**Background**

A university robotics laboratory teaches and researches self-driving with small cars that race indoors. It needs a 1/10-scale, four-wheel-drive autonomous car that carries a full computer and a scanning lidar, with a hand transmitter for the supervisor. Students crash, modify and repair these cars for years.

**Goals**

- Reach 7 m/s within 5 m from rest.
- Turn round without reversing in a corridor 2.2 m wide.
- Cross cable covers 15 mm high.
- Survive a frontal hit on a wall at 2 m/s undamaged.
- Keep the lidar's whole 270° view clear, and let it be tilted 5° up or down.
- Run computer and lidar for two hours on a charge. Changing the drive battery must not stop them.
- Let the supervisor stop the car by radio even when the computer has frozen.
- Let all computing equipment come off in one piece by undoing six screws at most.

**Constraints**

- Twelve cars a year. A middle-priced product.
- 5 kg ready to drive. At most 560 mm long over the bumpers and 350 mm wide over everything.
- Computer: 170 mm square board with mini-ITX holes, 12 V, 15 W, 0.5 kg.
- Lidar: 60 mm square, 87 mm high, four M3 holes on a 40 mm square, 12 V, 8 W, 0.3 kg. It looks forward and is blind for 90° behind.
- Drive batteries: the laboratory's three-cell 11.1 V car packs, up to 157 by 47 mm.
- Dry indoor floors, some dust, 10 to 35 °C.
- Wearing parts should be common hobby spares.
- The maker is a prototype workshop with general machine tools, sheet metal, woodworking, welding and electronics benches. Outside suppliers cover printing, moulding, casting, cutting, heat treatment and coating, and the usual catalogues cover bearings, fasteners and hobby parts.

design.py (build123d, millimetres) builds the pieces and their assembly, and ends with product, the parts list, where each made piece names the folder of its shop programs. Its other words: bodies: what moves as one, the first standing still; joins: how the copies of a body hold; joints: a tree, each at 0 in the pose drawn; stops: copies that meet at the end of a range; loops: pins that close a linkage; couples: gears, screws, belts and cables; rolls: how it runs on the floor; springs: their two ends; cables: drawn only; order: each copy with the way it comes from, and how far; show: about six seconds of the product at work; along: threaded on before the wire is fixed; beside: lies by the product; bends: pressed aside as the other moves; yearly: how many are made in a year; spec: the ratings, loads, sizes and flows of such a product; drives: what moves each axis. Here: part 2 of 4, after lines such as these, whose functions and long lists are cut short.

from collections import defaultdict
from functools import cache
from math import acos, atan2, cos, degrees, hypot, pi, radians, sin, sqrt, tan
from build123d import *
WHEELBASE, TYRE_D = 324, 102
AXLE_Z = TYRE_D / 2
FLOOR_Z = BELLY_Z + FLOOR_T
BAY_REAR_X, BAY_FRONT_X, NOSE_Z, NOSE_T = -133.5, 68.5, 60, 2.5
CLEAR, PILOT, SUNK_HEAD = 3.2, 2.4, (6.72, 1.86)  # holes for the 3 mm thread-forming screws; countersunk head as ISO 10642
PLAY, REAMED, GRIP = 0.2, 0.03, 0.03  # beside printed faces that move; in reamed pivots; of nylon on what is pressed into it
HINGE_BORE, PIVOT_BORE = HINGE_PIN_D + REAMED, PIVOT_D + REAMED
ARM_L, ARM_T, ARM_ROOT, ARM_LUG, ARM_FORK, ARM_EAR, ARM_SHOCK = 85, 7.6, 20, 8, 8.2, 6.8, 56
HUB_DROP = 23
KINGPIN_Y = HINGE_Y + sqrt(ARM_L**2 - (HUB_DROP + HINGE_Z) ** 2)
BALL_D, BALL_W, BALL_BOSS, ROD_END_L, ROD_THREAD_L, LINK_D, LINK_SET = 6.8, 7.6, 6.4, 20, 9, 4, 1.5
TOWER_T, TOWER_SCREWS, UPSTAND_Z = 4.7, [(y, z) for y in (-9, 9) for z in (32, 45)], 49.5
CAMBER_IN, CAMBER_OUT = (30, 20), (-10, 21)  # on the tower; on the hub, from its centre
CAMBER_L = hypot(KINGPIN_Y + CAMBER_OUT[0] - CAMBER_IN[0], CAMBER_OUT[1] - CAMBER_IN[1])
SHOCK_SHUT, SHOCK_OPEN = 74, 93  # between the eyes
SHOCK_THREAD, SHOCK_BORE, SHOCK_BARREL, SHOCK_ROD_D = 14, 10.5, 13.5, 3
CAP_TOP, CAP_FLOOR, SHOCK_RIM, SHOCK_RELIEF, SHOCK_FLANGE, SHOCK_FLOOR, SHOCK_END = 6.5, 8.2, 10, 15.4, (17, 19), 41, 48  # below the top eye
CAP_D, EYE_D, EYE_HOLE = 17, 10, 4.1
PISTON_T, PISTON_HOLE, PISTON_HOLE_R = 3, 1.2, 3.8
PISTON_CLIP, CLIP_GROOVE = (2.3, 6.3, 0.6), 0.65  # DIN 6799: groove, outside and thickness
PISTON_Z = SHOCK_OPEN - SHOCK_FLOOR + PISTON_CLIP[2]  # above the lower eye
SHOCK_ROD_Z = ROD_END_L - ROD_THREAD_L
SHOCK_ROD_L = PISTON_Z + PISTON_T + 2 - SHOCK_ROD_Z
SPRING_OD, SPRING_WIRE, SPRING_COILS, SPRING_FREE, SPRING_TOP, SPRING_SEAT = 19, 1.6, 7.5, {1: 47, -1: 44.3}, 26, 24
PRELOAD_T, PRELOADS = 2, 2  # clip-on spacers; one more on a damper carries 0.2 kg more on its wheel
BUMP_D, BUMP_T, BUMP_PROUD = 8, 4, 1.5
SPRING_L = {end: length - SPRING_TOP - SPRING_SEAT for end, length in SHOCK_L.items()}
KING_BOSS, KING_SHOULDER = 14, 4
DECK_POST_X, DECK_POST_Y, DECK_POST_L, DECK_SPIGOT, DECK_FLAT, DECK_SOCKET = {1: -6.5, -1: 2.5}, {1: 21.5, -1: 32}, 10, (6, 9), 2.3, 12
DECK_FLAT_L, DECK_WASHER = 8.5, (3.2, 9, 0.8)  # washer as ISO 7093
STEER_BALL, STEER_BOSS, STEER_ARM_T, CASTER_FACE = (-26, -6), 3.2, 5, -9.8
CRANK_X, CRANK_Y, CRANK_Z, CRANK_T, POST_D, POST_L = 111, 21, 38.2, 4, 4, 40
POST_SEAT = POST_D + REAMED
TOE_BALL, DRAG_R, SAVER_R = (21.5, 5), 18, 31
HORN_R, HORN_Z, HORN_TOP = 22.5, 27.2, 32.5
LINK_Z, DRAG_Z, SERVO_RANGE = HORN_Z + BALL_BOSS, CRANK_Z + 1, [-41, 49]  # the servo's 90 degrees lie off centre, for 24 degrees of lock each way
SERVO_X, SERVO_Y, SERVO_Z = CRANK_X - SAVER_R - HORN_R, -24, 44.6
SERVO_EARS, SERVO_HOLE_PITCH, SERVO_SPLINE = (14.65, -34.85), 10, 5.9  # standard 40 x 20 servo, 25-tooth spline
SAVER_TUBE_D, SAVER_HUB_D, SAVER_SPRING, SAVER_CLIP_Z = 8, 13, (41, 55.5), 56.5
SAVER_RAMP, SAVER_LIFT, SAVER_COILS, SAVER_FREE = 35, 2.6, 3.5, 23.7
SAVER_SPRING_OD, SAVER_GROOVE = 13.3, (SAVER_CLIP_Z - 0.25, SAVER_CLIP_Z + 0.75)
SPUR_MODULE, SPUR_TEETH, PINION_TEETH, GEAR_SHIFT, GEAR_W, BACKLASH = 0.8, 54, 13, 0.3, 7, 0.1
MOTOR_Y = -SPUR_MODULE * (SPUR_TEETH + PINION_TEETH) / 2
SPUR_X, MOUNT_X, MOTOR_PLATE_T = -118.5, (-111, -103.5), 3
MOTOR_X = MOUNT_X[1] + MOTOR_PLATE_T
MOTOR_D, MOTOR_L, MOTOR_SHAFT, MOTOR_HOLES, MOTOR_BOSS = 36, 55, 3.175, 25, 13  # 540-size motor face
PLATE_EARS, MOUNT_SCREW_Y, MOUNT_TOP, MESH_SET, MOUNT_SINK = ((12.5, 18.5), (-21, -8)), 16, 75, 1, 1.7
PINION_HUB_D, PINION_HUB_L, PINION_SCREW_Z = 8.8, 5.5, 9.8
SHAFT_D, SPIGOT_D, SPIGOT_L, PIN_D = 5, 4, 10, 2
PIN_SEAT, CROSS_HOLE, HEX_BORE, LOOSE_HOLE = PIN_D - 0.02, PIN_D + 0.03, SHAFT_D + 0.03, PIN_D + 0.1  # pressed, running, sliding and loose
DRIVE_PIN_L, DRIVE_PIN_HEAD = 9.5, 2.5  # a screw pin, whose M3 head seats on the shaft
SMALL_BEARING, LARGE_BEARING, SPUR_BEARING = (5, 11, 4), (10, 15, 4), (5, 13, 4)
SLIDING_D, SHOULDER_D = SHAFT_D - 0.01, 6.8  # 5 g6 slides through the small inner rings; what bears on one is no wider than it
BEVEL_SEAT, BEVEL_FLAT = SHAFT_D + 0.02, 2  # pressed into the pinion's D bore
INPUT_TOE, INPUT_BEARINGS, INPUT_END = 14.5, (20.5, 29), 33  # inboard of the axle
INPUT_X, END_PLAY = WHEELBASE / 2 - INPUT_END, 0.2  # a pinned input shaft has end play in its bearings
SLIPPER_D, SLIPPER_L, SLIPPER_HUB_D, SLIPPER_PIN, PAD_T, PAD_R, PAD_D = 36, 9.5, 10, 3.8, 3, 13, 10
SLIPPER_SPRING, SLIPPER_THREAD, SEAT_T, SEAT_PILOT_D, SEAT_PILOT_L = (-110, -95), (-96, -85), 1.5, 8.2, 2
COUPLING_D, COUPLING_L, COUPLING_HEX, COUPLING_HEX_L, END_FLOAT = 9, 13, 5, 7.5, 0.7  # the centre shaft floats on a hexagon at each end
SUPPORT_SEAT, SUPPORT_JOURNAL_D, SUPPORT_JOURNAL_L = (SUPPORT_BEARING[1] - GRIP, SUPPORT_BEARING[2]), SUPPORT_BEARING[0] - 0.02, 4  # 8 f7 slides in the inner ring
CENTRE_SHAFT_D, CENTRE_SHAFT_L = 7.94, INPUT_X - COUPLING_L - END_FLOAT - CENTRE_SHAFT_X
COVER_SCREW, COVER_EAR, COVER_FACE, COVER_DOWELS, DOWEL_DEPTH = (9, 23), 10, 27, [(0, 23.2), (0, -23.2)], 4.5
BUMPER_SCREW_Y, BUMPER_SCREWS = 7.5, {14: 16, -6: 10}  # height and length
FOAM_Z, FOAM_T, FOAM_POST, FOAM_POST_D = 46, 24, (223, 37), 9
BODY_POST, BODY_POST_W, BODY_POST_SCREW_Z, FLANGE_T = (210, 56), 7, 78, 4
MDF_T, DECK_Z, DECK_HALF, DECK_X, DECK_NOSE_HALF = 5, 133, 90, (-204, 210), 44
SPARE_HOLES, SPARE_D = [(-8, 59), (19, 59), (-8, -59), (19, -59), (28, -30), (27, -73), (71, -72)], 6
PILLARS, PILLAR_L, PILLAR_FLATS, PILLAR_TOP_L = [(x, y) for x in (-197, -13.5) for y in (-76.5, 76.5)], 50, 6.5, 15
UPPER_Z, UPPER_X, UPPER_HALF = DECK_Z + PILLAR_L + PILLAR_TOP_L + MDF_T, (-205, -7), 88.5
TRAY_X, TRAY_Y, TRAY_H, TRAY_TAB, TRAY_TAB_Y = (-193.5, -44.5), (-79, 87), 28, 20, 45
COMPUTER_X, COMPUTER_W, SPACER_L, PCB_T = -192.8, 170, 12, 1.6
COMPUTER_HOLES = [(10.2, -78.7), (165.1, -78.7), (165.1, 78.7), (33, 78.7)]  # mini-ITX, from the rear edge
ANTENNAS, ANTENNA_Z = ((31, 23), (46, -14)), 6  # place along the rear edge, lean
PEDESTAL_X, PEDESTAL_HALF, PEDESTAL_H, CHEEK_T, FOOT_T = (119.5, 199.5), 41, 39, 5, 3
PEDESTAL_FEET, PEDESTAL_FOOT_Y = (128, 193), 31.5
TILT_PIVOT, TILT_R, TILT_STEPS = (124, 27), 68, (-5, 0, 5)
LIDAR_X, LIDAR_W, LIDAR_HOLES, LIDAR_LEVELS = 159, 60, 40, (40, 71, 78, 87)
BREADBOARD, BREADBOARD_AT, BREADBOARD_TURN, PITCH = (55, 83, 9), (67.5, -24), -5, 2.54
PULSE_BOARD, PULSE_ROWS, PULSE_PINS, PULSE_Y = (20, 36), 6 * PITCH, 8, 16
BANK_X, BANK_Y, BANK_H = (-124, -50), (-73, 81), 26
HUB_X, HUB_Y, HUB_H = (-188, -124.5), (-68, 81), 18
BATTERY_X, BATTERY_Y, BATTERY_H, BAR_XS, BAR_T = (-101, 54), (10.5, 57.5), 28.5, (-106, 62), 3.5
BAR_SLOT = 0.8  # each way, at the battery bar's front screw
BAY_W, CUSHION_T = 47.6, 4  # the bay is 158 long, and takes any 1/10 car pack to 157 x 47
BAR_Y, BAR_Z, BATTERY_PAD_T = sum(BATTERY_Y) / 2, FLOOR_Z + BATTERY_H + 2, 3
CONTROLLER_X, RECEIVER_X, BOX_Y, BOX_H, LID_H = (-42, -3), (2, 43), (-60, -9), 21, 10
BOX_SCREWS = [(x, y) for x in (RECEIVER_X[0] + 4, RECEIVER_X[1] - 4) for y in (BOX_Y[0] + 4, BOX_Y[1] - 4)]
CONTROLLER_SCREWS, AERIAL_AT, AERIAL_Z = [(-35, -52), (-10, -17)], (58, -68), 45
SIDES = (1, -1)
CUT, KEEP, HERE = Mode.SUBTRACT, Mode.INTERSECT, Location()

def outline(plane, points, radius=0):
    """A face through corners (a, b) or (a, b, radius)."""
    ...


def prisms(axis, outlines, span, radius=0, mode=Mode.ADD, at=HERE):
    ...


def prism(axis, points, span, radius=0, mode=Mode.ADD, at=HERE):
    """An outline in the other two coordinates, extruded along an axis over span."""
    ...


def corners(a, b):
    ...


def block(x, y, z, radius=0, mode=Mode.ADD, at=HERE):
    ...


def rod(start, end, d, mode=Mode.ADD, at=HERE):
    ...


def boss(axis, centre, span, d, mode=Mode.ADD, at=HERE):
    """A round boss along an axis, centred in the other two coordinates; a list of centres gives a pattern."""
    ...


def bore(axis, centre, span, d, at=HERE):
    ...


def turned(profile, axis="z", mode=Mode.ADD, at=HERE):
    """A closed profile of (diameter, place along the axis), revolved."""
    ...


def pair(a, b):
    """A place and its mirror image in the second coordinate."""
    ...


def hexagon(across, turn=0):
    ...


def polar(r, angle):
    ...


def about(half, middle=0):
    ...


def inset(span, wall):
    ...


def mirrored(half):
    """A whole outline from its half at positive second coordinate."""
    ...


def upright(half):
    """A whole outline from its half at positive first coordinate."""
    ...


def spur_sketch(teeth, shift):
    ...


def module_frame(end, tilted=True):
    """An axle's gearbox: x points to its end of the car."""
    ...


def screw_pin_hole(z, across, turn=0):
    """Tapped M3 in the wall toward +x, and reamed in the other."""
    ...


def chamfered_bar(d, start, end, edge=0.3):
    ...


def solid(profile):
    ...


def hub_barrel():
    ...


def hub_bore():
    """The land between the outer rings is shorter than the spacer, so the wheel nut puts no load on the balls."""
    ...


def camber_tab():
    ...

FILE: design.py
@cache
def make_caster_block():
    low, high, fork = KING_BOSS + PLAY, KING_BOSS + KING_SHOULDER - PLAY, ARM_FORK - PLAY
    with BuildPart() as carrier:
        prism("y", corners(about(11), about(high - 2)), (-14.5, CASTER_FACE), 4)
        prism("z", [(-6.3, -14.5), (6.3, -14.5), (5.5, 5, 4.5), (-5.5, 5, 4.5)], (low, high))
        prism("z", [(-fork, -10), (fork, -10), (fork, 5, 3), (-fork, 5, 3)], (-high, -low))
        prism("x", [(-14.5, -low + 1), (-14.5, -high - 1), (-10, -high - 3.7), (-4.2, -high - 3.7), (-4.2, -low), (CASTER_FACE, -low), (CASTER_FACE, -low + 1)], about(fork))  # heel that ties the lower ear and the lugs to the back plate
        block(about(TOWER_T), about(3.5, CAMBER_OUT[0]), (low, CAMBER_OUT[1]))
        camber_tab()
        for s in SIDES:
            prism("x", [(-6, -high), (5, -high), (4, -HUB_DROP - 4, 3.5), (-4, -HUB_DROP - 4, 3.5)], (s * 3.8, s * fork))
        prism("y", corners(about(7.6), about(low - 1.5)), (-15, -9), 5, CUT)
        bore("z", (0, 0), about(high), PIVOT_BORE)
        bore("x", (0, -HUB_DROP), about(fork), HINGE_BORE)
    return carrier.part


@cache
def make_rear_hub():
    fork = ARM_FORK - PLAY
    with BuildPart() as hub:
        hub_barrel()
        prism("x", [(-3, -5), (8, -5), (4, -HUB_DROP - 4, 3.5), (-4, -HUB_DROP - 4, 3.5)], about(fork))
        prism("x", [(-3, 8), (7, 8), (CAMBER_OUT[0] + 3, CAMBER_OUT[1] + 2), (CAMBER_OUT[0] - 3, CAMBER_OUT[1] - 2)], about(TOWER_T - 0.7))
        camber_tab()
        hub_bore()
        bore("x", (0, -HUB_DROP), about(fork), HINGE_BORE)
    return hub.part


TOMMY_D, LINK_RELIEF = 1.5, 1.3


def link_profile(length, spare):
    """Toe and camber are set by half turns of a ball end on the spare thread; its nylon locks it."""
    half, tip = length / 2 - ROD_END_L - spare, length / 2 - ROD_END_L + ROD_THREAD_L
    upper = [(LINK_D, half), (2.3, half), (2.3, half + LINK_RELIEF), (3, half + LINK_RELIEF), (3, tip - 0.4), (2.2, tip)]
    return [*[(d, -z) for d, z in reversed(upper)], *upper]


def link_rod(length, spare):
    with BuildPart() as link:
        turned(solid(link_profile(length, spare)))
        bore("x", (0, 0), about(LINK_D), TOMMY_D)
    return link.part


def toe_balls(s):
    outer = (module_frame(1) * Pos(STEER_BALL[0], s * (KINGPIN_Y + STEER_BALL[1]), -STEER_BOSS - BALL_W / 2)).position
    return Vector(CRANK_X + TOE_BALL[0], s * (CRANK_Y + TOE_BALL[1]), CRANK_Z + BALL_W / 2), outer


TOE_L, SERVO_LINK_L = (toe_balls(1)[1] - toe_balls(1)[0]).length, CRANK_Y - SERVO_Y


@cache
def make_camber_rod():
    return link_rod(CAMBER_L, LINK_SET)


@cache
def make_toe_rod():
    return link_rod(TOE_L, LINK_SET)


@cache
def make_servo_rod():
    return link_rod(SERVO_LINK_L, 0)


# ---------------------------------------------------------------- Dampers: cap, bladder, body, oil and collar from the top eye, the spring seat from the lower eye, the rest from their own ends
SHOCK_CAP = [(CAP_D - 0.6, -SHOCK_FLANGE[0]), (CAP_D, -SHOCK_FLANGE[0] + 0.3), (CAP_D, -CAP_TOP, 2), (EYE_D, -CAP_TOP), (EYE_D, EYE_D / 2, 3)]
CAP_CORE, RELIEF_D = SHOCK_THREAD - 1, SHOCK_THREAD - 1.4


@cache
def make_shock_cap():
    with BuildPart() as cap:
        turned([*SHOCK_CAP, (0, EYE_D / 2), (0, -CAP_FLOOR), (CAP_CORE, -CAP_FLOOR), (CAP_CORE, -SHOCK_RIM), (SHOCK_THREAD, -SHOCK_RIM), (SHOCK_THREAD, -SHOCK_FLANGE[0])])
        prisms("z", [corners((s * BALL_W / 2, s * EYE_D), about(EYE_D)) for s in SIDES], (-CAP_TOP, EYE_D), mode=CUT)
        bore("x", (0, 0), about(BALL_W), EYE_HOLE)
    return cap.part


BLADDER = [(0, -SHOCK_RIM - 3.5), (SHOCK_BORE - 0.3, -SHOCK_RIM - 3.5, 3), (SHOCK_BORE - 0.3, -SHOCK_RIM), (RELIEF_D, -SHOCK_RIM), (RELIEF_D, -CAP_FLOOR + 0.4)]
BLADDER_HOLLOW = [(SHOCK_BORE - 2.3, -CAP_FLOOR + 0.4), (SHOCK_BORE - 2.3, -SHOCK_RIM - 2.5, 2), (0, -SHOCK_RIM - 2.5)]


@cache
def make_shock_bladder():  # its rim is squeezed 18% and seals the cap
    with BuildPart() as bladder:
        turned([*BLADDER, *BLADDER_HOLLOW])
    return bladder.part


SHOCK_BODY = [(SHOCK_BARREL - 1, -SHOCK_END), (SHOCK_BARREL, -SHOCK_END + 0.5), (SHOCK_BARREL, -SHOCK_FLANGE[1]), (CAP_D, -SHOCK_FLANGE[1]), (CAP_D, -SHOCK_FLANGE[0]), (RELIEF_D, -SHOCK_FLANGE[0]),
              (RELIEF_D, -SHOCK_RELIEF), (SHOCK_THREAD, -SHOCK_RELIEF), (SHOCK_THREAD, -SHOCK_RIM - 0.7), (RELIEF_D, -SHOCK_RIM)]
GLAND_D, GLAND_T, SEAL_D, SEAL_T, GUIDE_D = 8, 2, 5.5, 1.9, SHOCK_ROD_D + 0.1  # for a 3 x 1.5 O-ring


@cache
def make_shock_body():
    gland = GLAND_T - SHOCK_END
    with BuildPart() as body:
        turned([*SHOCK_BODY, (SHOCK_BORE, -SHOCK_RIM), (SHOCK_BORE, -SHOCK_FLOOR), (GUIDE_D, -SHOCK_FLOOR), (GUIDE_D, gland + SEAL_T), (SEAL_D, gland + SEAL_T), (SEAL_D, gland), (GLAND_D, gland), (GLAND_D, -SHOCK_END)])
    return body.part


SHOCK_GLAND = chamfered_bar(GLAND_D + 0.04, 0, GLAND_T, 0.2)
SHOCK_PISTON = chamfered_bar(SHOCK_BORE - 0.1, 0, PISTON_T)
SHOCK_ROD = chamfered_bar(SHOCK_ROD_D, 0, SHOCK_ROD_L, 0.4)
ROD_GROOVES = [PISTON_Z - SHOCK_ROD_Z + z for z in (-CLIP_GROOVE, PISTON_T)]


def bushed(profile, hole):
    with BuildPart() as bush:
        turned([(hole, profile[0][1]), *profile, (hole, profile[-1][1])])
    return bush.part


@cache
def make_shock_gland():
    return bushed(SHOCK_GLAND, GUIDE_D)


@cache
def make_shock_piston():
    with BuildPart() as piston:
        add(bushed(SHOCK_PISTON, GUIDE_D))
        with PolarLocations(PISTON_HOLE_R, 2):
            Hole(PISTON_HOLE / 2)
    return piston.part


@cache
def make_shock_rod():
    with BuildPart() as shaft:
        turned(solid(SHOCK_ROD))
        for z in ROD_GROOVES:
            turned(corners((PISTON_CLIP[0], SHOCK_ROD_D + 1), (z, z + CLIP_GROOVE)), mode=CUT)
    return shaft.part


@cache
def make_damper_oil():
    level = SHOCK_ROD_Z + SHOCK_ROD_L - SHOCK_SHUT + 0.5
    with BuildPart() as oil:
        boss("z", (0, 0), (level, -SHOCK_RIM - 1), SHOCK_BORE)
        turned([*BLADDER, (0, BLADDER[-1][1])], mode=CUT)
    return oil.part


SPRING_PILOT, PRELOAD_D = SPRING_OD - 2 * SPRING_WIRE - 0.4, 17.5


@cache
def make_shock_collar():
    return bushed([(SPRING_PILOT, -SPRING_TOP - 2.5), (SPRING_PILOT, -SPRING_TOP), (SPRING_OD, -SPRING_TOP), (SPRING_OD, -SPRING_TOP + 2), (PRELOAD_D, -SPRING_TOP + 2.5), (PRELOAD_D, -SHOCK_FLANGE[1] - PRELOADS * PRELOAD_T)], SHOCK_BARREL + PLAY)


@cache
def make_preload_spacer():
    with BuildPart() as clip:
        add(bushed(chamfered_bar(PRELOAD_D, 0, PRELOAD_T, 0.2), SHOCK_BARREL + PLAY))
        prism("z", mirrored([(2, 6), (4, 6), (10, 8.5)]), (0, PRELOAD_T), mode=CUT)  # its mouth springs over the barrel
    return clip.part


BUMP_Z = SHOCK_SHUT - SHOCK_END + BUMP_PROUD - BUMP_T


@cache
def make_bump_stop():
    return bushed([(BUMP_D, 0), (BUMP_D, BUMP_T)], SHOCK_ROD_D - 0.15)


@cache
def make_spring_seat():
    top = SHOCK_SHUT - SHOCK_END
    with BuildPart() as seat:
        turned([(6.8, ROD_END_L - 4), (10, ROD_END_L - 4), (SPRING_OD, SPRING_SEAT - 1.5), (SPRING_OD, SPRING_SEAT), (SPRING_PILOT, SPRING_SEAT), (SPRING_PILOT, top), (BUMP_D + 2, top), (BUMP_D + 2, BUMP_Z), (3.3, BUMP_Z), (3.3, ROD_END_L), (6.8, ROD_END_L)])
    return seat.part


def coil(outer, wire, length):
    return bushed([(outer, 0), (outer, length)], outer - 2 * wire)


SLIPPER_COIL, SAVER_COIL = (12.5, 2, SLIPPER_SPRING[1] - SLIPPER_SPRING[0]), (SAVER_SPRING_OD, 1.5, SAVER_SPRING[1] - SAVER_SPRING[0])


@cache
def make_front_spring():
    return coil(SPRING_OD, SPRING_WIRE, SPRING_L[1])


@cache
def make_rear_spring():
    return coil(SPRING_OD, SPRING_WIRE, SPRING_L[-1])


@cache
def make_slipper_spring():
    return coil(*SLIPPER_COIL)


@cache
def make_saver_spring():
    return coil(*SAVER_COIL)


# ---------------------------------------------------------------- Steering, each about its pivot
SAVER_CAM = upright([(SAVER_HUB_D / 2, HORN_TOP - 0.5), (SAVER_HUB_D / 2, HORN_TOP), (0, HORN_TOP + SAVER_HUB_D / 2 * tan(radians(SAVER_RAMP)))])
SAVER_WASHER, SAVER_BORE, DRAG_T = [(SAVER_HUB_D, 0), (SAVER_HUB_D, SAVER_CLIP_Z - SAVER_SPRING[1])], SAVER_TUBE_D + PLAY, KING_SHOULDER - 2 * PLAY


def crank_arms(s):
    toe = (TOE_BALL[0], s * TOE_BALL[1])
    prism("z", [(-DRAG_R, -3.4), (0, -5.5), (toe[0], toe[1] - 3.4), (toe[0], toe[1] + 3.4), (0, 5.5), (-DRAG_R, 3.4)], (CRANK_Z - CRANK_T, CRANK_Z))
    for spot, span in ((toe, (CRANK_Z - BALL_BOSS, CRANK_Z)), ((-DRAG_R, 0), (HORN_TOP + 0.4, DRAG_Z))):
        boss("z", spot, span, 7.4)
        bore("z", spot, span, PILOT)


@cache
def make_right_bellcrank():
    with BuildPart() as crank:
        crank_arms(-1)
        boss("z", (0, 0), (HORN_Z, NOSE_Z - PLAY), SAVER_TUBE_D + 0.5)
        bore("z", (0, 0), (HORN_Z, NOSE_Z), POST_SEAT)
    return crank.part


@cache
def make_left_bellcrank():
    with BuildPart() as crank:
        crank_arms(1)
        boss("z", (0, 0), (HORN_TOP + 0.4, SAVER_SPRING[0]), SAVER_HUB_D)
        boss("z", (0, 0), (SAVER_SPRING[0], SAVER_SPRING[1] - SAVER_LIFT), SAVER_BORE + 1.7)  # guides the spring, and stops the lift at the washer
        prism("y", SAVER_CAM, about(7), mode=CUT)
        bore("z", (0, 0), (HORN_Z, NOSE_Z), SAVER_BORE)
    return crank.part


@cache
def make_saver_arm():
    with BuildPart() as arm:
        prism("y", SAVER_CAM, about(7))
        boss("z", (0, 0), (HORN_Z, NOSE_Z), SAVER_HUB_D, KEEP)
        prism("z", [(-SAVER_R, -3.4), (0, -6), (0, 6), (-SAVER_R, 3.4)], (HORN_Z, HORN_TOP))
        boss("z", (-SAVER_R, 0), (HORN_Z, LINK_Z), 7.4)
        turned(solid([(SAVER_HUB_D, HORN_Z), (SAVER_HUB_D, HORN_TOP), (SAVER_TUBE_D, HORN_TOP), (SAVER_TUBE_D, SAVER_GROOVE[0]), (6, SAVER_GROOVE[0]), (6, SAVER_GROOVE[1]), (SAVER_TUBE_D, SAVER_GROOVE[1]), (SAVER_TUBE_D, NOSE_Z - PLAY)]))  # groove for a DIN 6799 clip
        bore("z", (0, 0), (HORN_Z, NOSE_Z), POST_SEAT)
        bore("z", (-SAVER_R, 0), (HORN_Z, LINK_Z), PILOT)
    return arm.part


@cache
def make_saver_washer():
    return bushed(SAVER_WASHER, SAVER_BORE)


@cache
def make_drag_link():
    with BuildPart() as link:
        with BuildSketch():
            SlotCenterToCenter(2 * CRANK_Y, 8, rotation=90)
            with GridLocations(0, 2 * CRANK_Y, 1, 2):
                Circle(PIVOT_BORE / 2, mode=CUT)
        extrude(amount=DRAG_T)
        prism("x", corners(about(CRANK_Y - 5), (DRAG_T - 1.2, DRAG_T + 3)), about(5), 1.2, CUT)  # thin enough to follow the saver's lift
    return link.part


def spline_sketch(d):
    return [polar(d / 2 - 0.3 * (k % 2), 7.2 * k) for k in range(50)]


@cache
def make_servo_horn():  # bought with the servo
    with BuildPart() as horn:
        prism("z", [(0, -4.6), (HORN_R, -3.4), (HORN_R, 3.4), (0, 4.6)], (HORN_Z, HORN_TOP))
        boss("z", (0, 0), (HORN_Z, HORN_TOP), 10.5)
        boss("z", (HORN_R, 0), (HORN_Z, LINK_Z), 7.4)
        prism("z", spline_sketch(SERVO_SPLINE + 0.04), (SERVO_Z - 15.4, HORN_TOP), mode=CUT, at=Rot(0, 0, 90))  # 25-tooth servo spline
        bore("z", (0, 0), (HORN_Z, HORN_TOP), CLEAR)
        bore("z", (HORN_R, 0), (HORN_Z, LINK_Z), PILOT)
    return horn.part


# ---------------------------------------------------------------- Centre drive, z along the shaft
def input_profile(shoulder):
    """An input shaft from its bevel pinion to the spigot of its coupling."""
    tip = shoulder + SPIGOT_L
    end = [(SLIDING_D, THREAD_START), (SHAFT_D, THREAD_START), (SHAFT_D, shoulder - 0.5)] if shoulder > FRONT_SHOULDER else [(SLIDING_D, shoulder - 0.5)]
    return [(SHAFT_D - 0.6, 0), (BEVEL_SEAT, 0.3), (BEVEL_SEAT, BEVEL_SEAT_L), (SLIDING_D, BEVEL_SEAT_L), *end, (SPIGOT_D, shoulder), (SPIGOT_D, tip - 0.3), (SPIGOT_D - 0.6, tip)]


FRONT_SHOULDER, BEVEL_SEAT_L = INPUT_END - INPUT_TOE, INPUT_BEARINGS[0] - INPUT_TOE - 0.5
THREAD_START, REAR_SHOULDER = (WHEELBASE / 2 - INPUT_TOE + x for x in SLIPPER_THREAD)
FRONT_PINS, REAR_PINS = [FRONT_SHOULDER + SPIGOT_L / 2], [FRONT_SHOULDER + SLIPPER_PIN, REAR_SHOULDER + SPIGOT_L / 2]


def input_shaft(shoulder, pins):
    with BuildPart() as shaft:
        turned(solid(input_profile(shoulder)))
        block((BEVEL_FLAT, SHAFT_D), about(SHAFT_D), (0, BEVEL_SEAT_L), 0, CUT)
        for z in pins:
            bore("x", (0, z), about(SHAFT_D + 1), CROSS_HOLE)
    return shaft.part


@cache
def make_front_input_shaft():
    return input_shaft(FRONT_SHOULDER, FRONT_PINS)


@cache
def make_slipper_shaft():
    return input_shaft(REAR_SHOULDER, REAR_PINS)


SOCKET_D, SOCKET_L, COUPLING_TIP = SPIGOT_D + 0.02, SPIGOT_L + 1, COUPLING_L + COUPLING_HEX_L
COUPLING_HUB_L = COUPLING_L - SUPPORT_JOURNAL_L
COUPLING = [(SHOULDER_D, END_PLAY), (SHOULDER_D, 0.6), (COUPLING_D, 0.6), (COUPLING_D, COUPLING_HUB_L), (SUPPORT_JOURNAL_D, COUPLING_HUB_L), (SUPPORT_JOURNAL_D, COUPLING_L - 0.4),
            (SUPPORT_JOURNAL_D - 0.8, COUPLING_L), (6, COUPLING_L), (6, COUPLING_TIP - 0.6), (COUPLING_HEX - 0.2, COUPLING_TIP)]


@cache
def make_shaft_coupling():  # the rear one runs in the support bearing
    with BuildPart() as hub:
        prism("z", hexagon(COUPLING_HEX), (COUPLING_L, COUPLING_TIP))
        boss("z", (0, 0), (0, COUPLING_L), COUPLING_D)
        turned(solid(COUPLING), mode=KEEP)
        turned(solid([(SOCKET_D + 0.6, END_PLAY), (SOCKET_D, END_PLAY + 0.3), (SOCKET_D, SOCKET_L)]), mode=CUT)
        screw_pin_hole(SPIGOT_L / 2, COUPLING_D)
    return hub.part


CENTRE_SHAFT, HEX_SOCKET, CHIP_ROOM = chamfered_bar(CENTRE_SHAFT_D, 0, CENTRE_SHAFT_L, 0.4), COUPLING_HEX + 0.1, 2.5


@cache
def make_centre_shaft():
    with BuildPart() as shaft:
        turned(solid(CENTRE_SHAFT))
        for end, way in ((0, 1), (CENTRE_SHAFT_L, -1)):
            turned(solid([(HEX_SOCKET + 1, end), (HEX_SOCKET, end + way * 0.5), (HEX_SOCKET, end + way * (COUPLING_HEX_L + CHIP_ROOM))]), mode=CUT)
            prism("z", hexagon(HEX_SOCKET), (end, end + way * COUPLING_HEX_L), mode=CUT)
    return shaft.part


SLIPPER_PLATE = [(SHOULDER_D, END_PLAY), (SHOULDER_D, 0.6), (SLIPPER_HUB_D, 0.6), (SLIPPER_HUB_D, SLIPPER_L - 2.5), (SLIPPER_D, SLIPPER_L - 2.5), (SLIPPER_D, SLIPPER_L)]
SLIPPER_SEAT, SEAT_BORE = [(SHOULDER_D, 0), (SHOULDER_D, 0.5), (SLIPPER_COIL[0], 0.5), (SLIPPER_COIL[0], SEAT_T), (SEAT_PILOT_D, SEAT_T),
                           (SEAT_PILOT_D, SEAT_T + SEAT_PILOT_L - 0.5), (SEAT_PILOT_D - 1, SEAT_T + SEAT_PILOT_L)], 5.2


@cache
def make_slipper_plate():
    with BuildPart() as plate:
        add(bushed(SLIPPER_PLATE, SHAFT_D + 0.02))
        screw_pin_hole(SLIPPER_PIN, SLIPPER_HUB_D)
    return plate.part


@cache
def make_slipper_seat():  # its pilot centres the spring
    return bushed(SLIPPER_SEAT, SEAT_BORE)


PAD_SINK, SPUR_HOLE, PAD_SPOTS = PAD_T - (SPUR_X + INPUT_X - SLIPPER_L), 11, [polar(PAD_R, 120 * k) for k in range(3)]
SLIPPER_PAD, SPUR_SEAT = chamfered_bar(PAD_D + 0.06, 0, PAD_T, 0.2), (SPUR_BEARING[1] - GRIP, SPUR_BEARING[2])


@cache
def make_slipper_pad():
    return bushed(SLIPPER_PAD, 0)


@cache
def make_spur_gear():
    with BuildPart() as gear:
        extrude(spur_sketch(SPUR_TEETH, -GEAR_SHIFT), amount=GEAR_W, dir=(0, 0, 1))
        bore("z", (0, 0), (0, GEAR_W), SPUR_HOLE)
        bore("z", (0, 0), (GEAR_W - SPUR_SEAT[1], GEAR_W), SPUR_SEAT[0])
        bore("z", PAD_SPOTS, (0, PAD_SINK), PAD_D)
    return gear.part


PINION_BORE = MOTOR_SHAFT + 0.02


@cache
def make_motor_pinion():
    with BuildPart() as gear:
        extrude(spur_sketch(PINION_TEETH, GEAR_SHIFT), amount=GEAR_W, dir=(0, 0, 1))
        boss("z", (0, 0), (GEAR_W, GEAR_W + PINION_HUB_L), PINION_HUB_D)
        bore("z", (0, 0), (0, GEAR_W + PINION_HUB_L), PINION_BORE)
        bore("x", (0, PINION_SCREW_Z), (0, PINION_HUB_D), 3)
    return gear.part


MOTOR_PLATE = [(19, -19, 14), (19, 24, 6), (4, 24, 10), (-19, 12, 10), (-26.5, -7, 4), (-19, -19, 10)]


@cache
def make_motor_plate():
    with BuildPart() as plate:
        prism("z", MOTOR_PLATE, (0, MOTOR_PLATE_T))
        bore("z", (0, 0), (0, MOTOR_PLATE_T), MOTOR_BOSS + 0.1)
        for spot in (*PLATE_EARS, (0, MOTOR_HOLES / 2), (0, -MOTOR_HOLES / 2)):
            bore("z", spot, (0, MOTOR_PLATE_T), CLEAR)
    return plate.part

@cache
def make_motor_mount():
    middle = sum(MOUNT_X) / 2
    with BuildPart() as mount:
        prism("x", [(-52.5, FLOOR_Z), (22, FLOOR_Z), (22, 60, 10), (7, MOUNT_TOP, 3), (-12, MOUNT_TOP), (-17, 78, 2), (-28, 78, 4), (-47, 62, 12), (-52.5, 48, 4)], MOUNT_X)
        bore("x", (MOTOR_Y, AXLE_Z), MOUNT_X, 33)
        prism("x", [(-7.5, FLOOR_Z - 1), (9, FLOOR_Z - 1), (9, AXLE_Z + 8, 7), (-7.5, AXLE_Z + 8, 7)], MOUNT_X, mode=CUT)
        for y, z in PLATE_EARS:
            bore("x", (MOTOR_Y + y, AXLE_Z + z), MOUNT_X, PILOT)
        for s in SIDES:
            bore("z", (middle, s * MOUNT_SCREW_Y), (FLOOR_Z, FLOOR_Z + 7.5), PILOT)
        bore("z", (middle, 0), (MOUNT_TOP - 7, MOUNT_TOP), PILOT)
    return mount.part


@cache
def make_gear_hood():
    with BuildPart() as hood:
        prism("x", [(-35.5, 56), (25.5, 56), (25.5, 77, 20), (-35.5, 77, 14)], (-125, MOUNT_X[0] - 0.2))
        prism("x", [(-34, 55), (24, 55), (24, 75.4, 19), (-34, 75.4, 13)], (-123.4, MOUNT_X[0]), mode=CUT)
        bore("x", (0, AXLE_Z), (-126, -122), 13)
        block((MOUNT_X[0] - 2, MOUNT_X[1]), about(4.5), (MOUNT_TOP, MOUNT_TOP + 2), 1)
        bore("z", (sum(MOUNT_X) / 2, 0), (MOUNT_TOP, 80), CLEAR)
    return hood.part


@cache
def make_battery_bar():
    first, last = BAR_XS
    with BuildPart() as bar:
        prism("z", mirrored([(first - 5, 6, 2), (first + 25, 6), (first + 40, 12), (last - 45, 12), (last - 30, 6), (last + 5, 6, 2)]), (0, BAR_T))
        block((first + 42, last - 47), about(6), (0, BAR_T), 5, CUT)
        bore("z", (first, 0), (0, BAR_T), CLEAR)
        block(about(CLEAR / 2 + BAR_SLOT, last), about(CLEAR / 2), (0, BAR_T), CLEAR / 2 - 0.1, CUT)
    return bar.part


@cache
def make_battery_pad():  # squeezed by a third
    with BuildPart() as pad:
        block((BAR_XS[0] + 40, BAR_XS[1] - 45), about(11), (0, BATTERY_PAD_T), 3)
    return pad.part


@cache
def make_battery_cushion():  # squeezed by a quarter; a shorter pack takes a thicker one
    with BuildPart() as pad:
        block(about(9), about(12), (0, CUSHION_T), 2)
    return pad.part


@cache
def make_receiver_box():
    with BuildPart() as box:
        block(RECEIVER_X, BOX_Y, (0, BOX_H), 4)
        block(inset(RECEIVER_X, 1.6), inset(BOX_Y, 1.6), (1.6, BOX_H), 2.4, CUT)
        for spot in BOX_SCREWS:
            boss("z", spot, (1, BOX_H), 7)
            bore("z", spot, (0, BOX_H), PILOT)
    return box.part


@cache
def make_receiver_lid():
    with BuildPart() as lid:
        block(RECEIVER_X, BOX_Y, (0, 3), 4)
        block(inset(RECEIVER_X, 0.5), inset(BOX_Y, 8), (3, LID_H), 3)
        block(inset(RECEIVER_X, 8), inset(BOX_Y, 0.5), (3, LID_H), 3)
        block(inset(RECEIVER_X, 2.1), inset(BOX_Y, 9.6), (0, LID_H - 1.6), 1.5, CUT)
        block(inset(RECEIVER_X, 9.6), inset(BOX_Y, 2.1), (0, LID_H - 1.6), 1.5, CUT)
        block(inset(RECEIVER_X, 13), (BOX_Y[0] + 4, BOX_Y[0] + 12), (0, LID_H), 1, CUT)  # way for the leads
        for spot in BOX_SCREWS:
            bore("z", spot, (0, 3), CLEAR)
    return lid.part


# ---------------------------------------------------------------- Bumpers
def bumper_flange(at=HERE):
    prism("x", corners(about(17), (-13, 19)), (COVER_FACE, COVER_FACE + FLANGE_T), 3, at=at)


def bumper_holes(at=HERE):
    bore("x", [(y, z) for y in about(BUMPER_SCREW_Y) for z in BUMPER_SCREWS], (COVER_FACE, COVER_FACE + FLANGE_T), CLEAR, at)


@cache
def make_bumper_carrier():
    with BuildPart() as carrier:
        bumper_flange(module_frame(1))
        prism("z", mirrored([(192, 17), (197, 20), (206, 48, 6), (228, 52, 6), (242, 30, 10)]), (FOAM_Z - 3.5, FOAM_Z))
        for s in SIDES:
            prism("y", [(189, 70), (192.5, FOAM_Z - 1), (201.5, FOAM_Z - 1), (201.5, 60), (193, 69.5)], (s * 12, s * 16))
            spot = (FOAM_POST[0], s * FOAM_POST[1])
            boss("z", spot, (FOAM_Z - 1, FOAM_Z + FOAM_T), FOAM_POST_D)
            bore("z", spot, (FOAM_Z + FOAM_T - 9, FOAM_Z + FOAM_T), PILOT)
        bumper_holes(module_frame(1))
    return carrier.part


@cache
def make_foam_bumper():
    with BuildPart() as foam:
        prism("z", mirrored([(202, 68, 3), (217, 68, 3), (231, 94, 4), (243, 94, 8), (252, 70, 60), (256.5, 28, 200)]), (0, FOAM_T))
        for s in SIDES:
            bore("z", (FOAM_POST[0], s * FOAM_POST[1]), (0, FOAM_T), FOAM_POST_D)
    return foam.part


@cache
def make_bumper_plate():
    low, (x, y) = FOAM_Z + FOAM_T, BODY_POST
    with BuildPart() as plate:
        prism("z", mirrored([(191, 13), (199, 22, 6), (203, 45), (203, 68, 2), (213, 69, 3), (236, 49, 8), (240, 22, 30)]), (low, low + 3))
        loft([outline(Plane.YZ.offset(at), upright([(half, low + 2), (half, low + 3), (half - 6, low + 3 + rise)])) for at, half, rise in ((192, 12, 6), (212, 27, 6), (234, 24, 0.4))], ruled=True)
        prism("y", [(208, low + 9.5), (226, low + 3), (236, low + 3), (236, low + 12), (208, low + 12)], about(8), mode=CUT)
        for s in SIDES:
            block(about(5.8, x), (s * (y - 10.5), s * (y + 6)), (low + 2, 84), 1.5)
            block(about(BODY_POST_W / 2 + 0.1, x), about(BODY_POST_W / 2 + 0.1, s * y), (low + 2, 84), 0, CUT)
            bore("y", (x, BODY_POST_SCREW_Z), (s * y, s * (y + 7)), CLEAR)
            bore("y", (x, BODY_POST_SCREW_Z), (s * (y - 11), s * y), PILOT)
            turned([(0, low), (CLEAR, low), (CLEAR, low + 2.2), (7, low + 2.2), (9, low + 3.5), (0, low + 3.5)], mode=CUT, at=Pos(FOAM_POST[0], s * FOAM_POST[1]))
    return plate.part


@cache
def make_body_post():
    with BuildPart() as post:
        block(about(BODY_POST_W / 2), about(BODY_POST_W / 2), (FOAM_Z + FOAM_T + 2, 115), 1)
        with BuildSketch(Plane.XY.offset(115)):
            Ellipse(10.5, 8.5)
        extrude(amount=2.2)
        turned(solid([(5.5, 117), (5.5, 126, 2)]))
        bore("y", (0, BODY_POST_SCREW_Z), about(4), CLEAR)
        bore("y", (0, BODY_CLIP_Z), about(4), 1.6)
    return post.part


BODY_CLIP_Z, CLIP_WIRE = 120, 1.3


@cache
def make_body_clip():  # its straight leg runs along y through the post
    with BuildPart() as clip:
        with BuildLine() as wire:
            FilletPolyline((0, 9), (0, -9), (3, -14), (0, -20), (-7, -20), (-10, -14), (-3, -7), (-3, -4), (-4.4, 0), (-3, 4), (-5, 9), radius=2.5)
        with BuildSketch(Plane(wire.line @ 0, z_dir=wire.line % 0)):
            Circle(CLIP_WIRE / 2)
        sweep()
    return clip.part


@cache
def make_rear_bumper():
    nodes = [(33, 14.5, 15), (50, 20, 24), (80, 24, 27), (87, 24, 6), (84, 24, -8), (66, 23, -13), (50, 18, -11), (33, 14.5, -9)]
    with BuildPart() as frame:
        bumper_flange()
        for s in SIDES:
            path = [(x, s * y, z) for x, y, z in nodes]
            for a, b in (*zip(path, path[1:]), (path[5], path[1])):
                rod(a, b, 6)
            with Locations(*path):
                Sphere(3.5)
        for k, reach in ((1, 20), (2, 31), (5, 23)):
            boss("y", (nodes[k][0], nodes[k][2]), about(reach), 5.6)
        bumper_holes()
    return frame.part


# ---------------------------------------------------------------- Decks, tray and pedestal
PEDESTAL_SCREWS = [(x, s * PEDESTAL_FOOT_Y) for x in PEDESTAL_FEET for s in SIDES]
COMPUTER_SCREWS = [(COMPUTER_X + x, y) for x, y in COMPUTER_HOLES]
TOWER_POSTS = {end: pair(end * (WHEELBASE / 2 + x), DECK_POST_Y[end]) for end, x in DECK_POST_X.items()}
DECK_HOLE, TAB_PLAY, TRAY_SIZE = 3.6, 0.15, (TRAY_X[1] - TRAY_X[0], TRAY_Y[1] - TRAY_Y[0])
FINGER = (9, TRAY_H - 9)
STRAP_W, STRAP_T, STRAP_Y = 16, 1.2, sum(TRAY_Y) / 2  # between the hub's plugs and the bank's display
STRAP_SCREWS = [(x, STRAP_Y) for x in inset(TRAY_X, -6.5)]


@cache
def make_lower_deck():
    with BuildPart() as deck:
        prism("z", mirrored([(DECK_X[0], DECK_HALF, 7), (76, DECK_HALF, 12), (122, DECK_NOSE_HALF, 12), (DECK_X[1], DECK_NOSE_HALF, 10)]), (0, MDF_T))
        bore("z", SPARE_HOLES, (0, MDF_T), SPARE_D)
        bore("z", [*PILLARS, *COMPUTER_SCREWS, *PEDESTAL_SCREWS, *TOWER_POSTS[1], *TOWER_POSTS[-1]], (0, MDF_T), DECK_HOLE)
    return deck.part


DECK_POST = [*chamfered_bar(DECK_SPIGOT[0], -DECK_SPIGOT[1], 0, 0.8)[:2], (DECK_SPIGOT[0], 0), (9, 0), *chamfered_bar(9, 0, DECK_POST_L)[2:]]
DECK_POST_TAP = 7


@cache
def make_deck_post():  # the flat turns its cross hole to the screw; four cross screws free the whole superstructure
    spigot, deep = DECK_SPIGOT
    with BuildPart() as post:
        turned(solid(DECK_POST))
        block((DECK_FLAT, spigot), about(spigot), (-deep, DECK_FLAT_L - deep), 0, CUT)
        bore("z", (0, 0), (DECK_POST_L - DECK_POST_TAP, DECK_POST_L), 3)
        bore("z", (0, 0), (DECK_POST_L - DECK_POST_TAP - 1.5, DECK_POST_L), 2.5)
        bore("x", (0, -deep / 2), about(spigot), 3)
    return post.part


@cache
def make_upper_deck():
    with BuildPart() as deck:
        block(UPPER_X, about(UPPER_HALF), (0, MDF_T), 2)
        bore("z", pair(-21, 14), (0, MDF_T), SPARE_D)
        bore("z", [*PILLARS, *STRAP_SCREWS], (0, MDF_T), DECK_HOLE)
        block(inset(HUB_X, 12), inset(HUB_Y, 25), (0, MDF_T), 8, CUT)  # saves the strap's weight
        prisms("z", [corners(about((MDF_T + TAB_PLAY) / 2, x), about((TRAY_TAB + TAB_PLAY) / 2, sum(TRAY_Y) / 2 + y)) for x in inset(TRAY_X, MDF_T / 2) for y in about(TRAY_TAB_Y)], (0, MDF_T), mode=CUT)
    return deck.part


@cache
def make_tray_side():
    half = TRAY_SIZE[0] / 2
    with BuildPart() as wall:
        block(about(half), (0, TRAY_H), (0, MDF_T))
        block(about(half - 11), (5.5, TRAY_H - 5), (0, MDF_T), 0, CUT)
        prisms("z", [corners((s * (half - MDF_T), s * half), inset(FINGER, -TAB_PLAY / 2)) for s in SIDES], (0, MDF_T), mode=CUT)
    return wall.part


@cache
def make_tray_end():
    half = TRAY_SIZE[1] / 2
    with BuildPart() as wall:
        block(about(half - MDF_T), (0, TRAY_H), (0, MDF_T))
        prisms("z", [corners(about(half), FINGER), *[corners(about(TRAY_TAB / 2, y), (-MDF_T, 1)) for y in about(TRAY_TAB_Y)]], (0, MDF_T))
        prisms("z", [corners((s * STRAP_W / 2, s * (half - 10)), (5.5, TRAY_H - 5)) for s in SIDES], (0, MDF_T), mode=CUT)  # the post between them carries the strap
    return wall.part


@cache
def make_tray_strap():
    inner, outer, end = (inset(TRAY_X, -beyond) for beyond in (PLAY, PLAY + STRAP_T, 11))
    top = TRAY_H + STRAP_T
    with BuildPart() as strap:
        prism("y", [(end[0], 0), (inner[0], 0), (inner[0], TRAY_H), (inner[1], TRAY_H), (inner[1], 0), (end[1], 0),
                    (end[1], STRAP_T), (outer[1], STRAP_T), (outer[1], top), (outer[0], top), (outer[0], STRAP_T), (end[0], STRAP_T)], about(STRAP_W / 2, STRAP_Y))
        bore("z", STRAP_SCREWS, (0, STRAP_T), CLEAR)
    return strap.part


@cache
def make_strap_foam():  # squeezed by 1 mm on bank and hub
    rear, middle, front = HUB_X[0] + 6, HUB_X[1] - 4, BANK_X[1] - 6
    with BuildPart() as foam:
        prism("y", [(rear, HUB_H - 1), (middle, HUB_H - 1), (middle, BANK_H - 1), (front, BANK_H - 1), (front, TRAY_H), (rear, TRAY_H)], about(STRAP_W / 2, STRAP_Y))
    return foam.part


TILT_HOLES = [(TILT_PIVOT[0] + x, TILT_PIVOT[1] + z) for x, z in (polar(TILT_R, a) for a in TILT_STEPS)]
TILT_LOCK = (TILT_PIVOT[0] + TILT_R, TILT_PIVOT[1])


def cheek(s):
    inner = PEDESTAL_HALF - CHEEK_T
    with BuildPart() as side:
        prism("y", [(PEDESTAL_X[0], 0), (PEDESTAL_X[1], 0), (PEDESTAL_X[1], PEDESTAL_H, 1), (PEDESTAL_X[0], PEDESTAL_H, 3)], (s * inner, s * PEDESTAL_HALF))
        block(PEDESTAL_X, (s * (inner - 9.5), s * inner), (0, FOOT_T))
        bore("y", [TILT_PIVOT, *TILT_HOLES], (s * inner, s * PEDESTAL_HALF), DECK_HOLE)
        bore("z", [(x, s * PEDESTAL_FOOT_Y) for x in PEDESTAL_FEET], (0, FOOT_T), DECK_HOLE)
    return side.part


@cache
def make_left_cheek():
    return cheek(1)


@cache
def make_right_cheek():
    return cheek(-1)


LIDAR_SCREWS, PLATFORM_T = corners(about(LIDAR_HOLES / 2), about(LIDAR_HOLES / 2)), 4


@cache
def make_lidar_platform():
    half = PEDESTAL_HALF - CHEEK_T - PLAY / 2
    with BuildPart() as platform:
        block(inset(PEDESTAL_X, 0.5), about(half), (PEDESTAL_H - PLATFORM_T, PEDESTAL_H))
        for s in SIDES:
            prism("y", corners(inset(PEDESTAL_X, 0.5), (TILT_PIVOT[1] - 5, PEDESTAL_H - 1)), (s * (half - 7), s * half))
            bore("y", [TILT_PIVOT, TILT_LOCK], (s * (half - 7), s * half), PILOT)
        bore("z", [(LIDAR_X + x, y) for x, y in LIDAR_SCREWS], (0, PEDESTAL_H), DECK_HOLE)
    return platform.part


PULSE_HOLES = [(s * PULSE_ROWS / 2, PITCH * (k - (PULSE_PINS - 1) / 2) - 3) for s in (-1, 1) for k in range(PULSE_PINS)]


@cache
def make_pulse_board():
    with BuildPart() as board:
        block(about(PULSE_BOARD[0] / 2), about(PULSE_BOARD[1] / 2), (0, PCB_T))
        bore("z", PULSE_HOLES, (0, PCB_T), 1)
    return board.part


# ---------------------------------------------------------------- Bought: fasteners and bearings
def screw(d, length, head, high, shape="button", shoulder=0):
    """Bears on z = 0 with its shank down; a shoulder stands between head and work."""
    top = shoulder + high
    crown = [(head, shoulder + 0.3), (0.85 * head, shoulder + 0.65 * high), (0.5 * head, top)] if shape == "button" else [(head, top, 0.3 * high if shape == "pan" else 0.2)]
    with BuildPart() as part:
        turned([(0, -length), (0.76 * d, -length), (d, 0.12 * d - length), (d, 0), *([(4, 0), (4, shoulder)] if shoulder else []), (head, shoulder), *crown, (0, top)])
        if shape == "pan":
            prisms("z", [corners(about(1.5), about(0.35)), corners(about(0.35), about(1.5))], (top - 1.4, top), mode=CUT)
        else:
            prism("z", hexagon(2 if d > 2 else 1.5), (top - 1.1, top), mode=CUT)
    return part.part


@cache
def make_button_screw(length):
    return screw(3, length, 5.7, 1.65)


@cache
def make_pan_screw(length):
    return screw(3, length, 5.6, 2.4, "pan")


@cache
def make_shoulder_screw(shoulder, length):
    return screw(3, length, 6.6, 1.7, shoulder=shoulder)


@cache
def make_differential_screw():
    return screw(2, 6, 3.8, 2, "cap")


@cache
def make_sunk_screw(length):
    head, deep = SUNK_HEAD
    with BuildPart() as part:
        turned(solid([(2.4, -length), (3, 0.3 - length), (3, -deep), (head, 0)]))
        prism("z", hexagon(2), (-1.3, 0), mode=CUT)
    return part.part


@cache
def make_thumb_screw():
    with BuildPart() as part:
        turned(solid([(2.3, -8), (3, -7.64), (3, 0), *chamfered_bar(12, 0, 2.5)]))
    return part.part


@cache
def make_set_screw():
    with BuildPart() as part:
        turned(solid([(2.3, -3), (3, -2.65), (3, 0)]))
        prism("z", hexagon(1.5), (-1.2, 0), mode=CUT)
    return part.part


@cache
def make_drive_pin():
    """Its head's end lies on z = 0."""
    with BuildPart() as part:
        turned(solid([(PIN_D - 0.6, -DRIVE_PIN_L), (PIN_D, 0.5 - DRIVE_PIN_L), (PIN_D, -DRIVE_PIN_HEAD), (3, -DRIVE_PIN_HEAD), (3, 0)]))
        prism("z", hexagon(1.5), (-1.6, 0), mode=CUT)
    return part.part


@cache
def make_washer(d, outside, thick):
    return bushed([(outside, 0), (outside, thick)], d)


@cache
def make_nut(d, across, high, ring=0, flange=0):
    with BuildPart() as nut:
        prism("z", hexagon(across), (0, high))
        if flange:
            turned(solid([(flange, 0), (flange, 0.6), (across - 0.4, 1.3)]))
        if ring:
            turned(solid([(0.94 * across, high), (0.8 * across, high + ring)]))
        bore("z", (0, 0), (0, high + ring), d)
    return nut.part


@cache
def make_pin(d, length):
    return bushed(chamfered_bar(d, 0, length, 0.1 * d), 0)


@cache
def make_insert():
    return bushed([(4, -4), (4, 0)], 3)


@cache
def make_standoff(length, stud=0, flats=5.5):
    with BuildPart() as post:
        prism("z", hexagon(flats), (0, length))
        bore("z", (0, 0), (length - (6 if stud else 10), length), 3)
        if stud:
            boss("z", (0, 0), (-stud, 0), 3)
        else:
            bore("z", (0, 0), (0, 10), 3)
    return post.part


@cache
def make_bearing_ring(size, outer):
    d, big, wide = size
    middle = d + 0.32 * (big - d)
    return bushed(chamfered_bar(big, 0, wide, 0.15), middle + 0.1) if outer else bushed([(middle, 0), (middle, wide)], d)


@cache
def make_spur_bearing():
    return bushed(chamfered_bar(SPUR_BEARING[1], 0, SPUR_BEARING[2], 0.15), SPUR_BEARING[0])


@cache
def make_o_ring(d):
    with BuildPart() as ring:
        Torus(d / 2 + 0.75, 0.75)
    return ring.part


@cache
def make_e_clip(groove, outside, thick):
    with BuildPart() as clip:
        add(make_washer(groove, outside, thick))
        prism("z", mirrored([(0, 0.43 * groove), (0.6 * outside, 0.57 * groove)]), (0, thick), mode=CUT)
    return clip.part


@cache
def make_rod_end():
    """The ball's bore lies along x and the shank points up z."""
    with BuildPart() as eye:
        boss("x", (0, 0), about(1.7), 10.4)
        block(about(1.6), about(3), (2, 8))
        turned(solid([(3.1, 6), (6.4, 10), (6.4, ROD_END_L)]))
        Sphere(BALL_D / 2 + 0.04, rotation=(0, 90, 0), mode=CUT)
        bore("z", (0, 0), (ROD_END_L - ROD_THREAD_L - 1.5, ROD_END_L), 3)
    return eye.part


@cache
def make_hollow_ball():
    with BuildPart() as ball:
        Sphere(BALL_D / 2)
        boss("z", (0, 0), about(BALL_W / 2), 4.3)
        bore("z", (0, 0), about(BALL_W), 3.05)
    return ball.part


# ---------------------------------------------------------------- Bought: drive units
MOTOR_SHAFT_L, SHAFT_FLAT = MOTOR_X - SPUR_X, 1.2


@cache
def make_motor_stator():
    """The face lies on z = 0 and the can above it."""
    with BuildPart() as can:
        turned(solid([(MOTOR_BOSS, -2.5), (MOTOR_BOSS, 0), (MOTOR_D - 1, 0), (MOTOR_D, 0.5), (MOTOR_D, MOTOR_L - 9), (MOTOR_D - 0.8, MOTOR_L - 8.6), (MOTOR_D, MOTOR_L - 8.2), (MOTOR_D, MOTOR_L - 2), (MOTOR_D - 4, MOTOR_L)]))
        block(about(7), (14, 21), (MOTOR_L - 8, MOTOR_L - 2), 1.5)
        bore("z", (0, 0), (-3, MOTOR_L - 3), MOTOR_SHAFT + 0.1)
        bore("z", (0, 0), (7, MOTOR_L - 10), 15)
        bore("z", pair(0, MOTOR_HOLES / 2), (0, 6), 3)
    return can.part


@cache
def make_motor_rotor():
    with BuildPart() as rotor:
        turned(solid([(MOTOR_SHAFT, -MOTOR_SHAFT_L), (MOTOR_SHAFT, 7.1), (14, 7.1), (14, MOTOR_L - 10.1), (MOTOR_SHAFT, MOTOR_L - 10.1), (MOTOR_SHAFT, MOTOR_L - 3.1)]))
        block((SHAFT_FLAT, 2), about(2), (-MOTOR_SHAFT_L, -4), 0, CUT)
    return rotor.part


@cache
def make_servo_case():
    """The ears' underside lies on z = 0 and the output points up z."""
    middle = sum(SERVO_EARS) / 2
    with BuildPart() as case:
        block(about(20.2, middle), about(10), (-26.7, 10), 1)
        block(about(27.25, middle), about(10), (0, 2.5), 1.6)
        boss("z", (0, 0), (10, 11.6), 13)
        bore("z", [(x, y) for x in SERVO_EARS for y in about(SERVO_HOLE_PITCH / 2)], (0, 2.5), 4.4)
        bore("z", (0, 0), (9.6, 11.6), SERVO_SPLINE + 0.2)
    return case.part


@cache
def make_servo_output():
    with BuildPart() as output:
        boss("z", (0, 0), (9.6, 11.8), SERVO_SPLINE)
        prism("z", spline_sketch(SERVO_SPLINE), (11.8, 15.4))
        bore("z", (0, 0), (10.4, 15.4), 3)
    return output.part


@cache
def make_speed_controller():
    with BuildPart() as case:
        block(CONTROLLER_X, BOX_Y, (0, 23), 3)
        block(about(4, CONTROLLER_X[1] - 7), about(3, BOX_Y[0] + 5), (23, 24.5), 1)
        bore("z", CONTROLLER_SCREWS, (0, 6), 3)
    return case.part


@cache
def make_controller_fins():
    x = inset(CONTROLLER_X, 3)
    with BuildPart() as sink:
        block(x, (BOX_Y[0] + 13, BOX_Y[1] - 6), (23, 33), 2)
        prisms("z", [corners(about(1, x[0] + 2.5 + 3.5 * k), BOX_Y) for k in range(9)], (25, 33), mode=CUT)
    return sink.part


@cache
def make_receiver():
    with BuildPart() as case:
        block(inset(RECEIVER_X, 8), inset(BOX_Y, 6), (0, 14), 1.5)
        block(inset(RECEIVER_X, 10), (BOX_Y[1] - 18, BOX_Y[1] - 8), (9, 14), 0, CUT)
    return case.part


@cache
def make_aerial_tube():
    return bushed([(3.2, 0), (3.2, 75)], 2)


CONNECTOR_L, CONNECTOR_PITCH = 36, 11


@cache
def make_battery_connector():  # plug and socket as mated
    with BuildPart() as connector:
        prism("x", [(-10.5, -5), (7.5, -5), (10.5, -2), (10.5, 2), (7.5, 5), (-10.5, 5)], about(CONNECTOR_L / 2))
    return connector.part


FUSE_L, BALANCE_L = 30, 8


@cache
def make_drive_fuse():  # in its sleeve
    with BuildPart() as fuse:
        prism("x", corners(about(6.5), about(4.5)), about(FUSE_L / 2), 2.5)
    return fuse.part


@cache
def make_balance_plug():
    with BuildPart() as plug:
        block((0, BALANCE_L), about(6.2), about(2))
        prisms("z", [corners((2, BALANCE_L), about(0.5, y)) for y in about(3.75)], (2, 2.8))
    return plug.part


@cache
def make_drive_battery():
    with BuildPart() as pack:
        prism("x", corners(BATTERY_Y, (0, BATTERY_H)), BATTERY_X, 4)
    return pack.part


# ---------------------------------------------------------------- Bought: computer, lidar, breadboard and supply
SINK_X, SINK_Y, SINK_Z, SMA_D, SMA_L = (37, 112), (-44, 6), (7, 26), 6.35, 7
CAPACITORS, PORTS = [(15, -58), (125, -55)], [(-42, 16, 14), (-20, 14, 7), (0, 15, 7), (66, 12, 11)]  # place, width, height
HEADERS, BUTTONS = {"Computer header": (160, 42, 20), "Computer short header": (149.5, 40, 15)}, [(165, y) for y in (-62, -46, -30, -14)]  # place, rows


@cache
def make_computer_board():
    """From the middle of its rear edge."""
    with BuildPart() as board:
        block((0, COMPUTER_W), about(COMPUTER_W / 2), (0, PCB_T), 1)
        block((SINK_X[0] - 6, SINK_X[1] + 6), SINK_Y, (PCB_T, SINK_Z[0]))  # processor module
        block((36, 78), (-74, -66), (PCB_T, 12.5))  # PCIe x4 socket
        block((38, 76), (-71, -69), (5, 12.5), 0, CUT)
        prisms("z", [corners(about(0.6, 41 + 6.4 * k), (-74, -73.2)) for k in range(6)], (4, 12.5), mode=CUT)
        block((100, 143), (-76, -70), (PCB_T, 9))  # SATA socket
        block((102, 141), (-73.7, -72.3), (4, 9), 0, CUT)
        prisms("z", [corners((157, 163), (16, 68)), corners((147, 152), (20, 60)), corners((124, 130), (-40, 25)), corners((135, 141), (-44, -10)), corners((45, 110), (40, 48))], (PCB_T, 4.5))
        prisms("z", [corners(about(2.5, x), about(2.5, y)) for x, y in BUTTONS], (PCB_T, 5))
        boss("z", BUTTONS, (5, 6.5), 3)
        prisms("z", [corners(about(w, x), about(w, y)) for x, y, w in ((88, -60, 3), (52, -54, 2.5), (146, -58, 3), (150, -25, 2), (28, -72, 2), (92, 62, 5), (126, 60, 4), (60, 64, 4))], (PCB_T, 3))
        prisms("z", [corners((0, 4), about(4.5, y)) for y, _ in ANTENNAS], (PCB_T, ANTENNA_Z + 4))
        boss("x", [(y, ANTENNA_Z) for y, _ in ANTENNAS], (-SMA_L, 0), SMA_D)  # RP-SMA jacks, 1/4-36
        bore("z", COMPUTER_HOLES, (0, PCB_T), 3.6)
    return board.part


@cache
def make_computer_header(rows):
    with BuildPart() as header:
        block(about(2.5), about(PITCH * rows / 2), (4.5, 5))
        prisms("z", [corners(about(0.35, x), about(0.35, PITCH * (k - (rows - 1) / 2))) for x in about(PITCH / 2) for k in range(rows)], (5, 11))
    return header.part


@cache
def make_computer_sink():
    with BuildPart() as sink:
        block(SINK_X, SINK_Y, SINK_Z)
        block(about(23, sum(SINK_X) / 2), SINK_Y, (SINK_Z[1] - 5, SINK_Z[1]), 0, CUT)
        prism("x", [(SINK_Y[0], 14), (SINK_Y[0] + 0.8, 14), (SINK_Y[0] + 0.8, 14.6), (SINK_Y[0], 14.6)], SINK_X, mode=CUT)
        bore("y", [(x, 10.5) for x in (43, 82, 106)], (SINK_Y[0], SINK_Y[0] + 3), 3)
        prisms("x", [corners(about(1.2, SINK_Y[0] + 5 + 4 * k), (13, SINK_Z[1])) for k in range(11)], SINK_X, mode=CUT)
    return sink.part


@cache
def make_computer_fan():
    with BuildPart() as fan:
        block(about(22.5), about(22.5), (0, 10), 3)
        turned([(18, 1.5), (42, 1.5), (42, 10), (18, 10)], mode=CUT)
        for k in range(7):
            block((8, 21.5), about(0.6), (1, 8.5), at=Rot(0, 0, 360 * k / 7))
    return fan.part
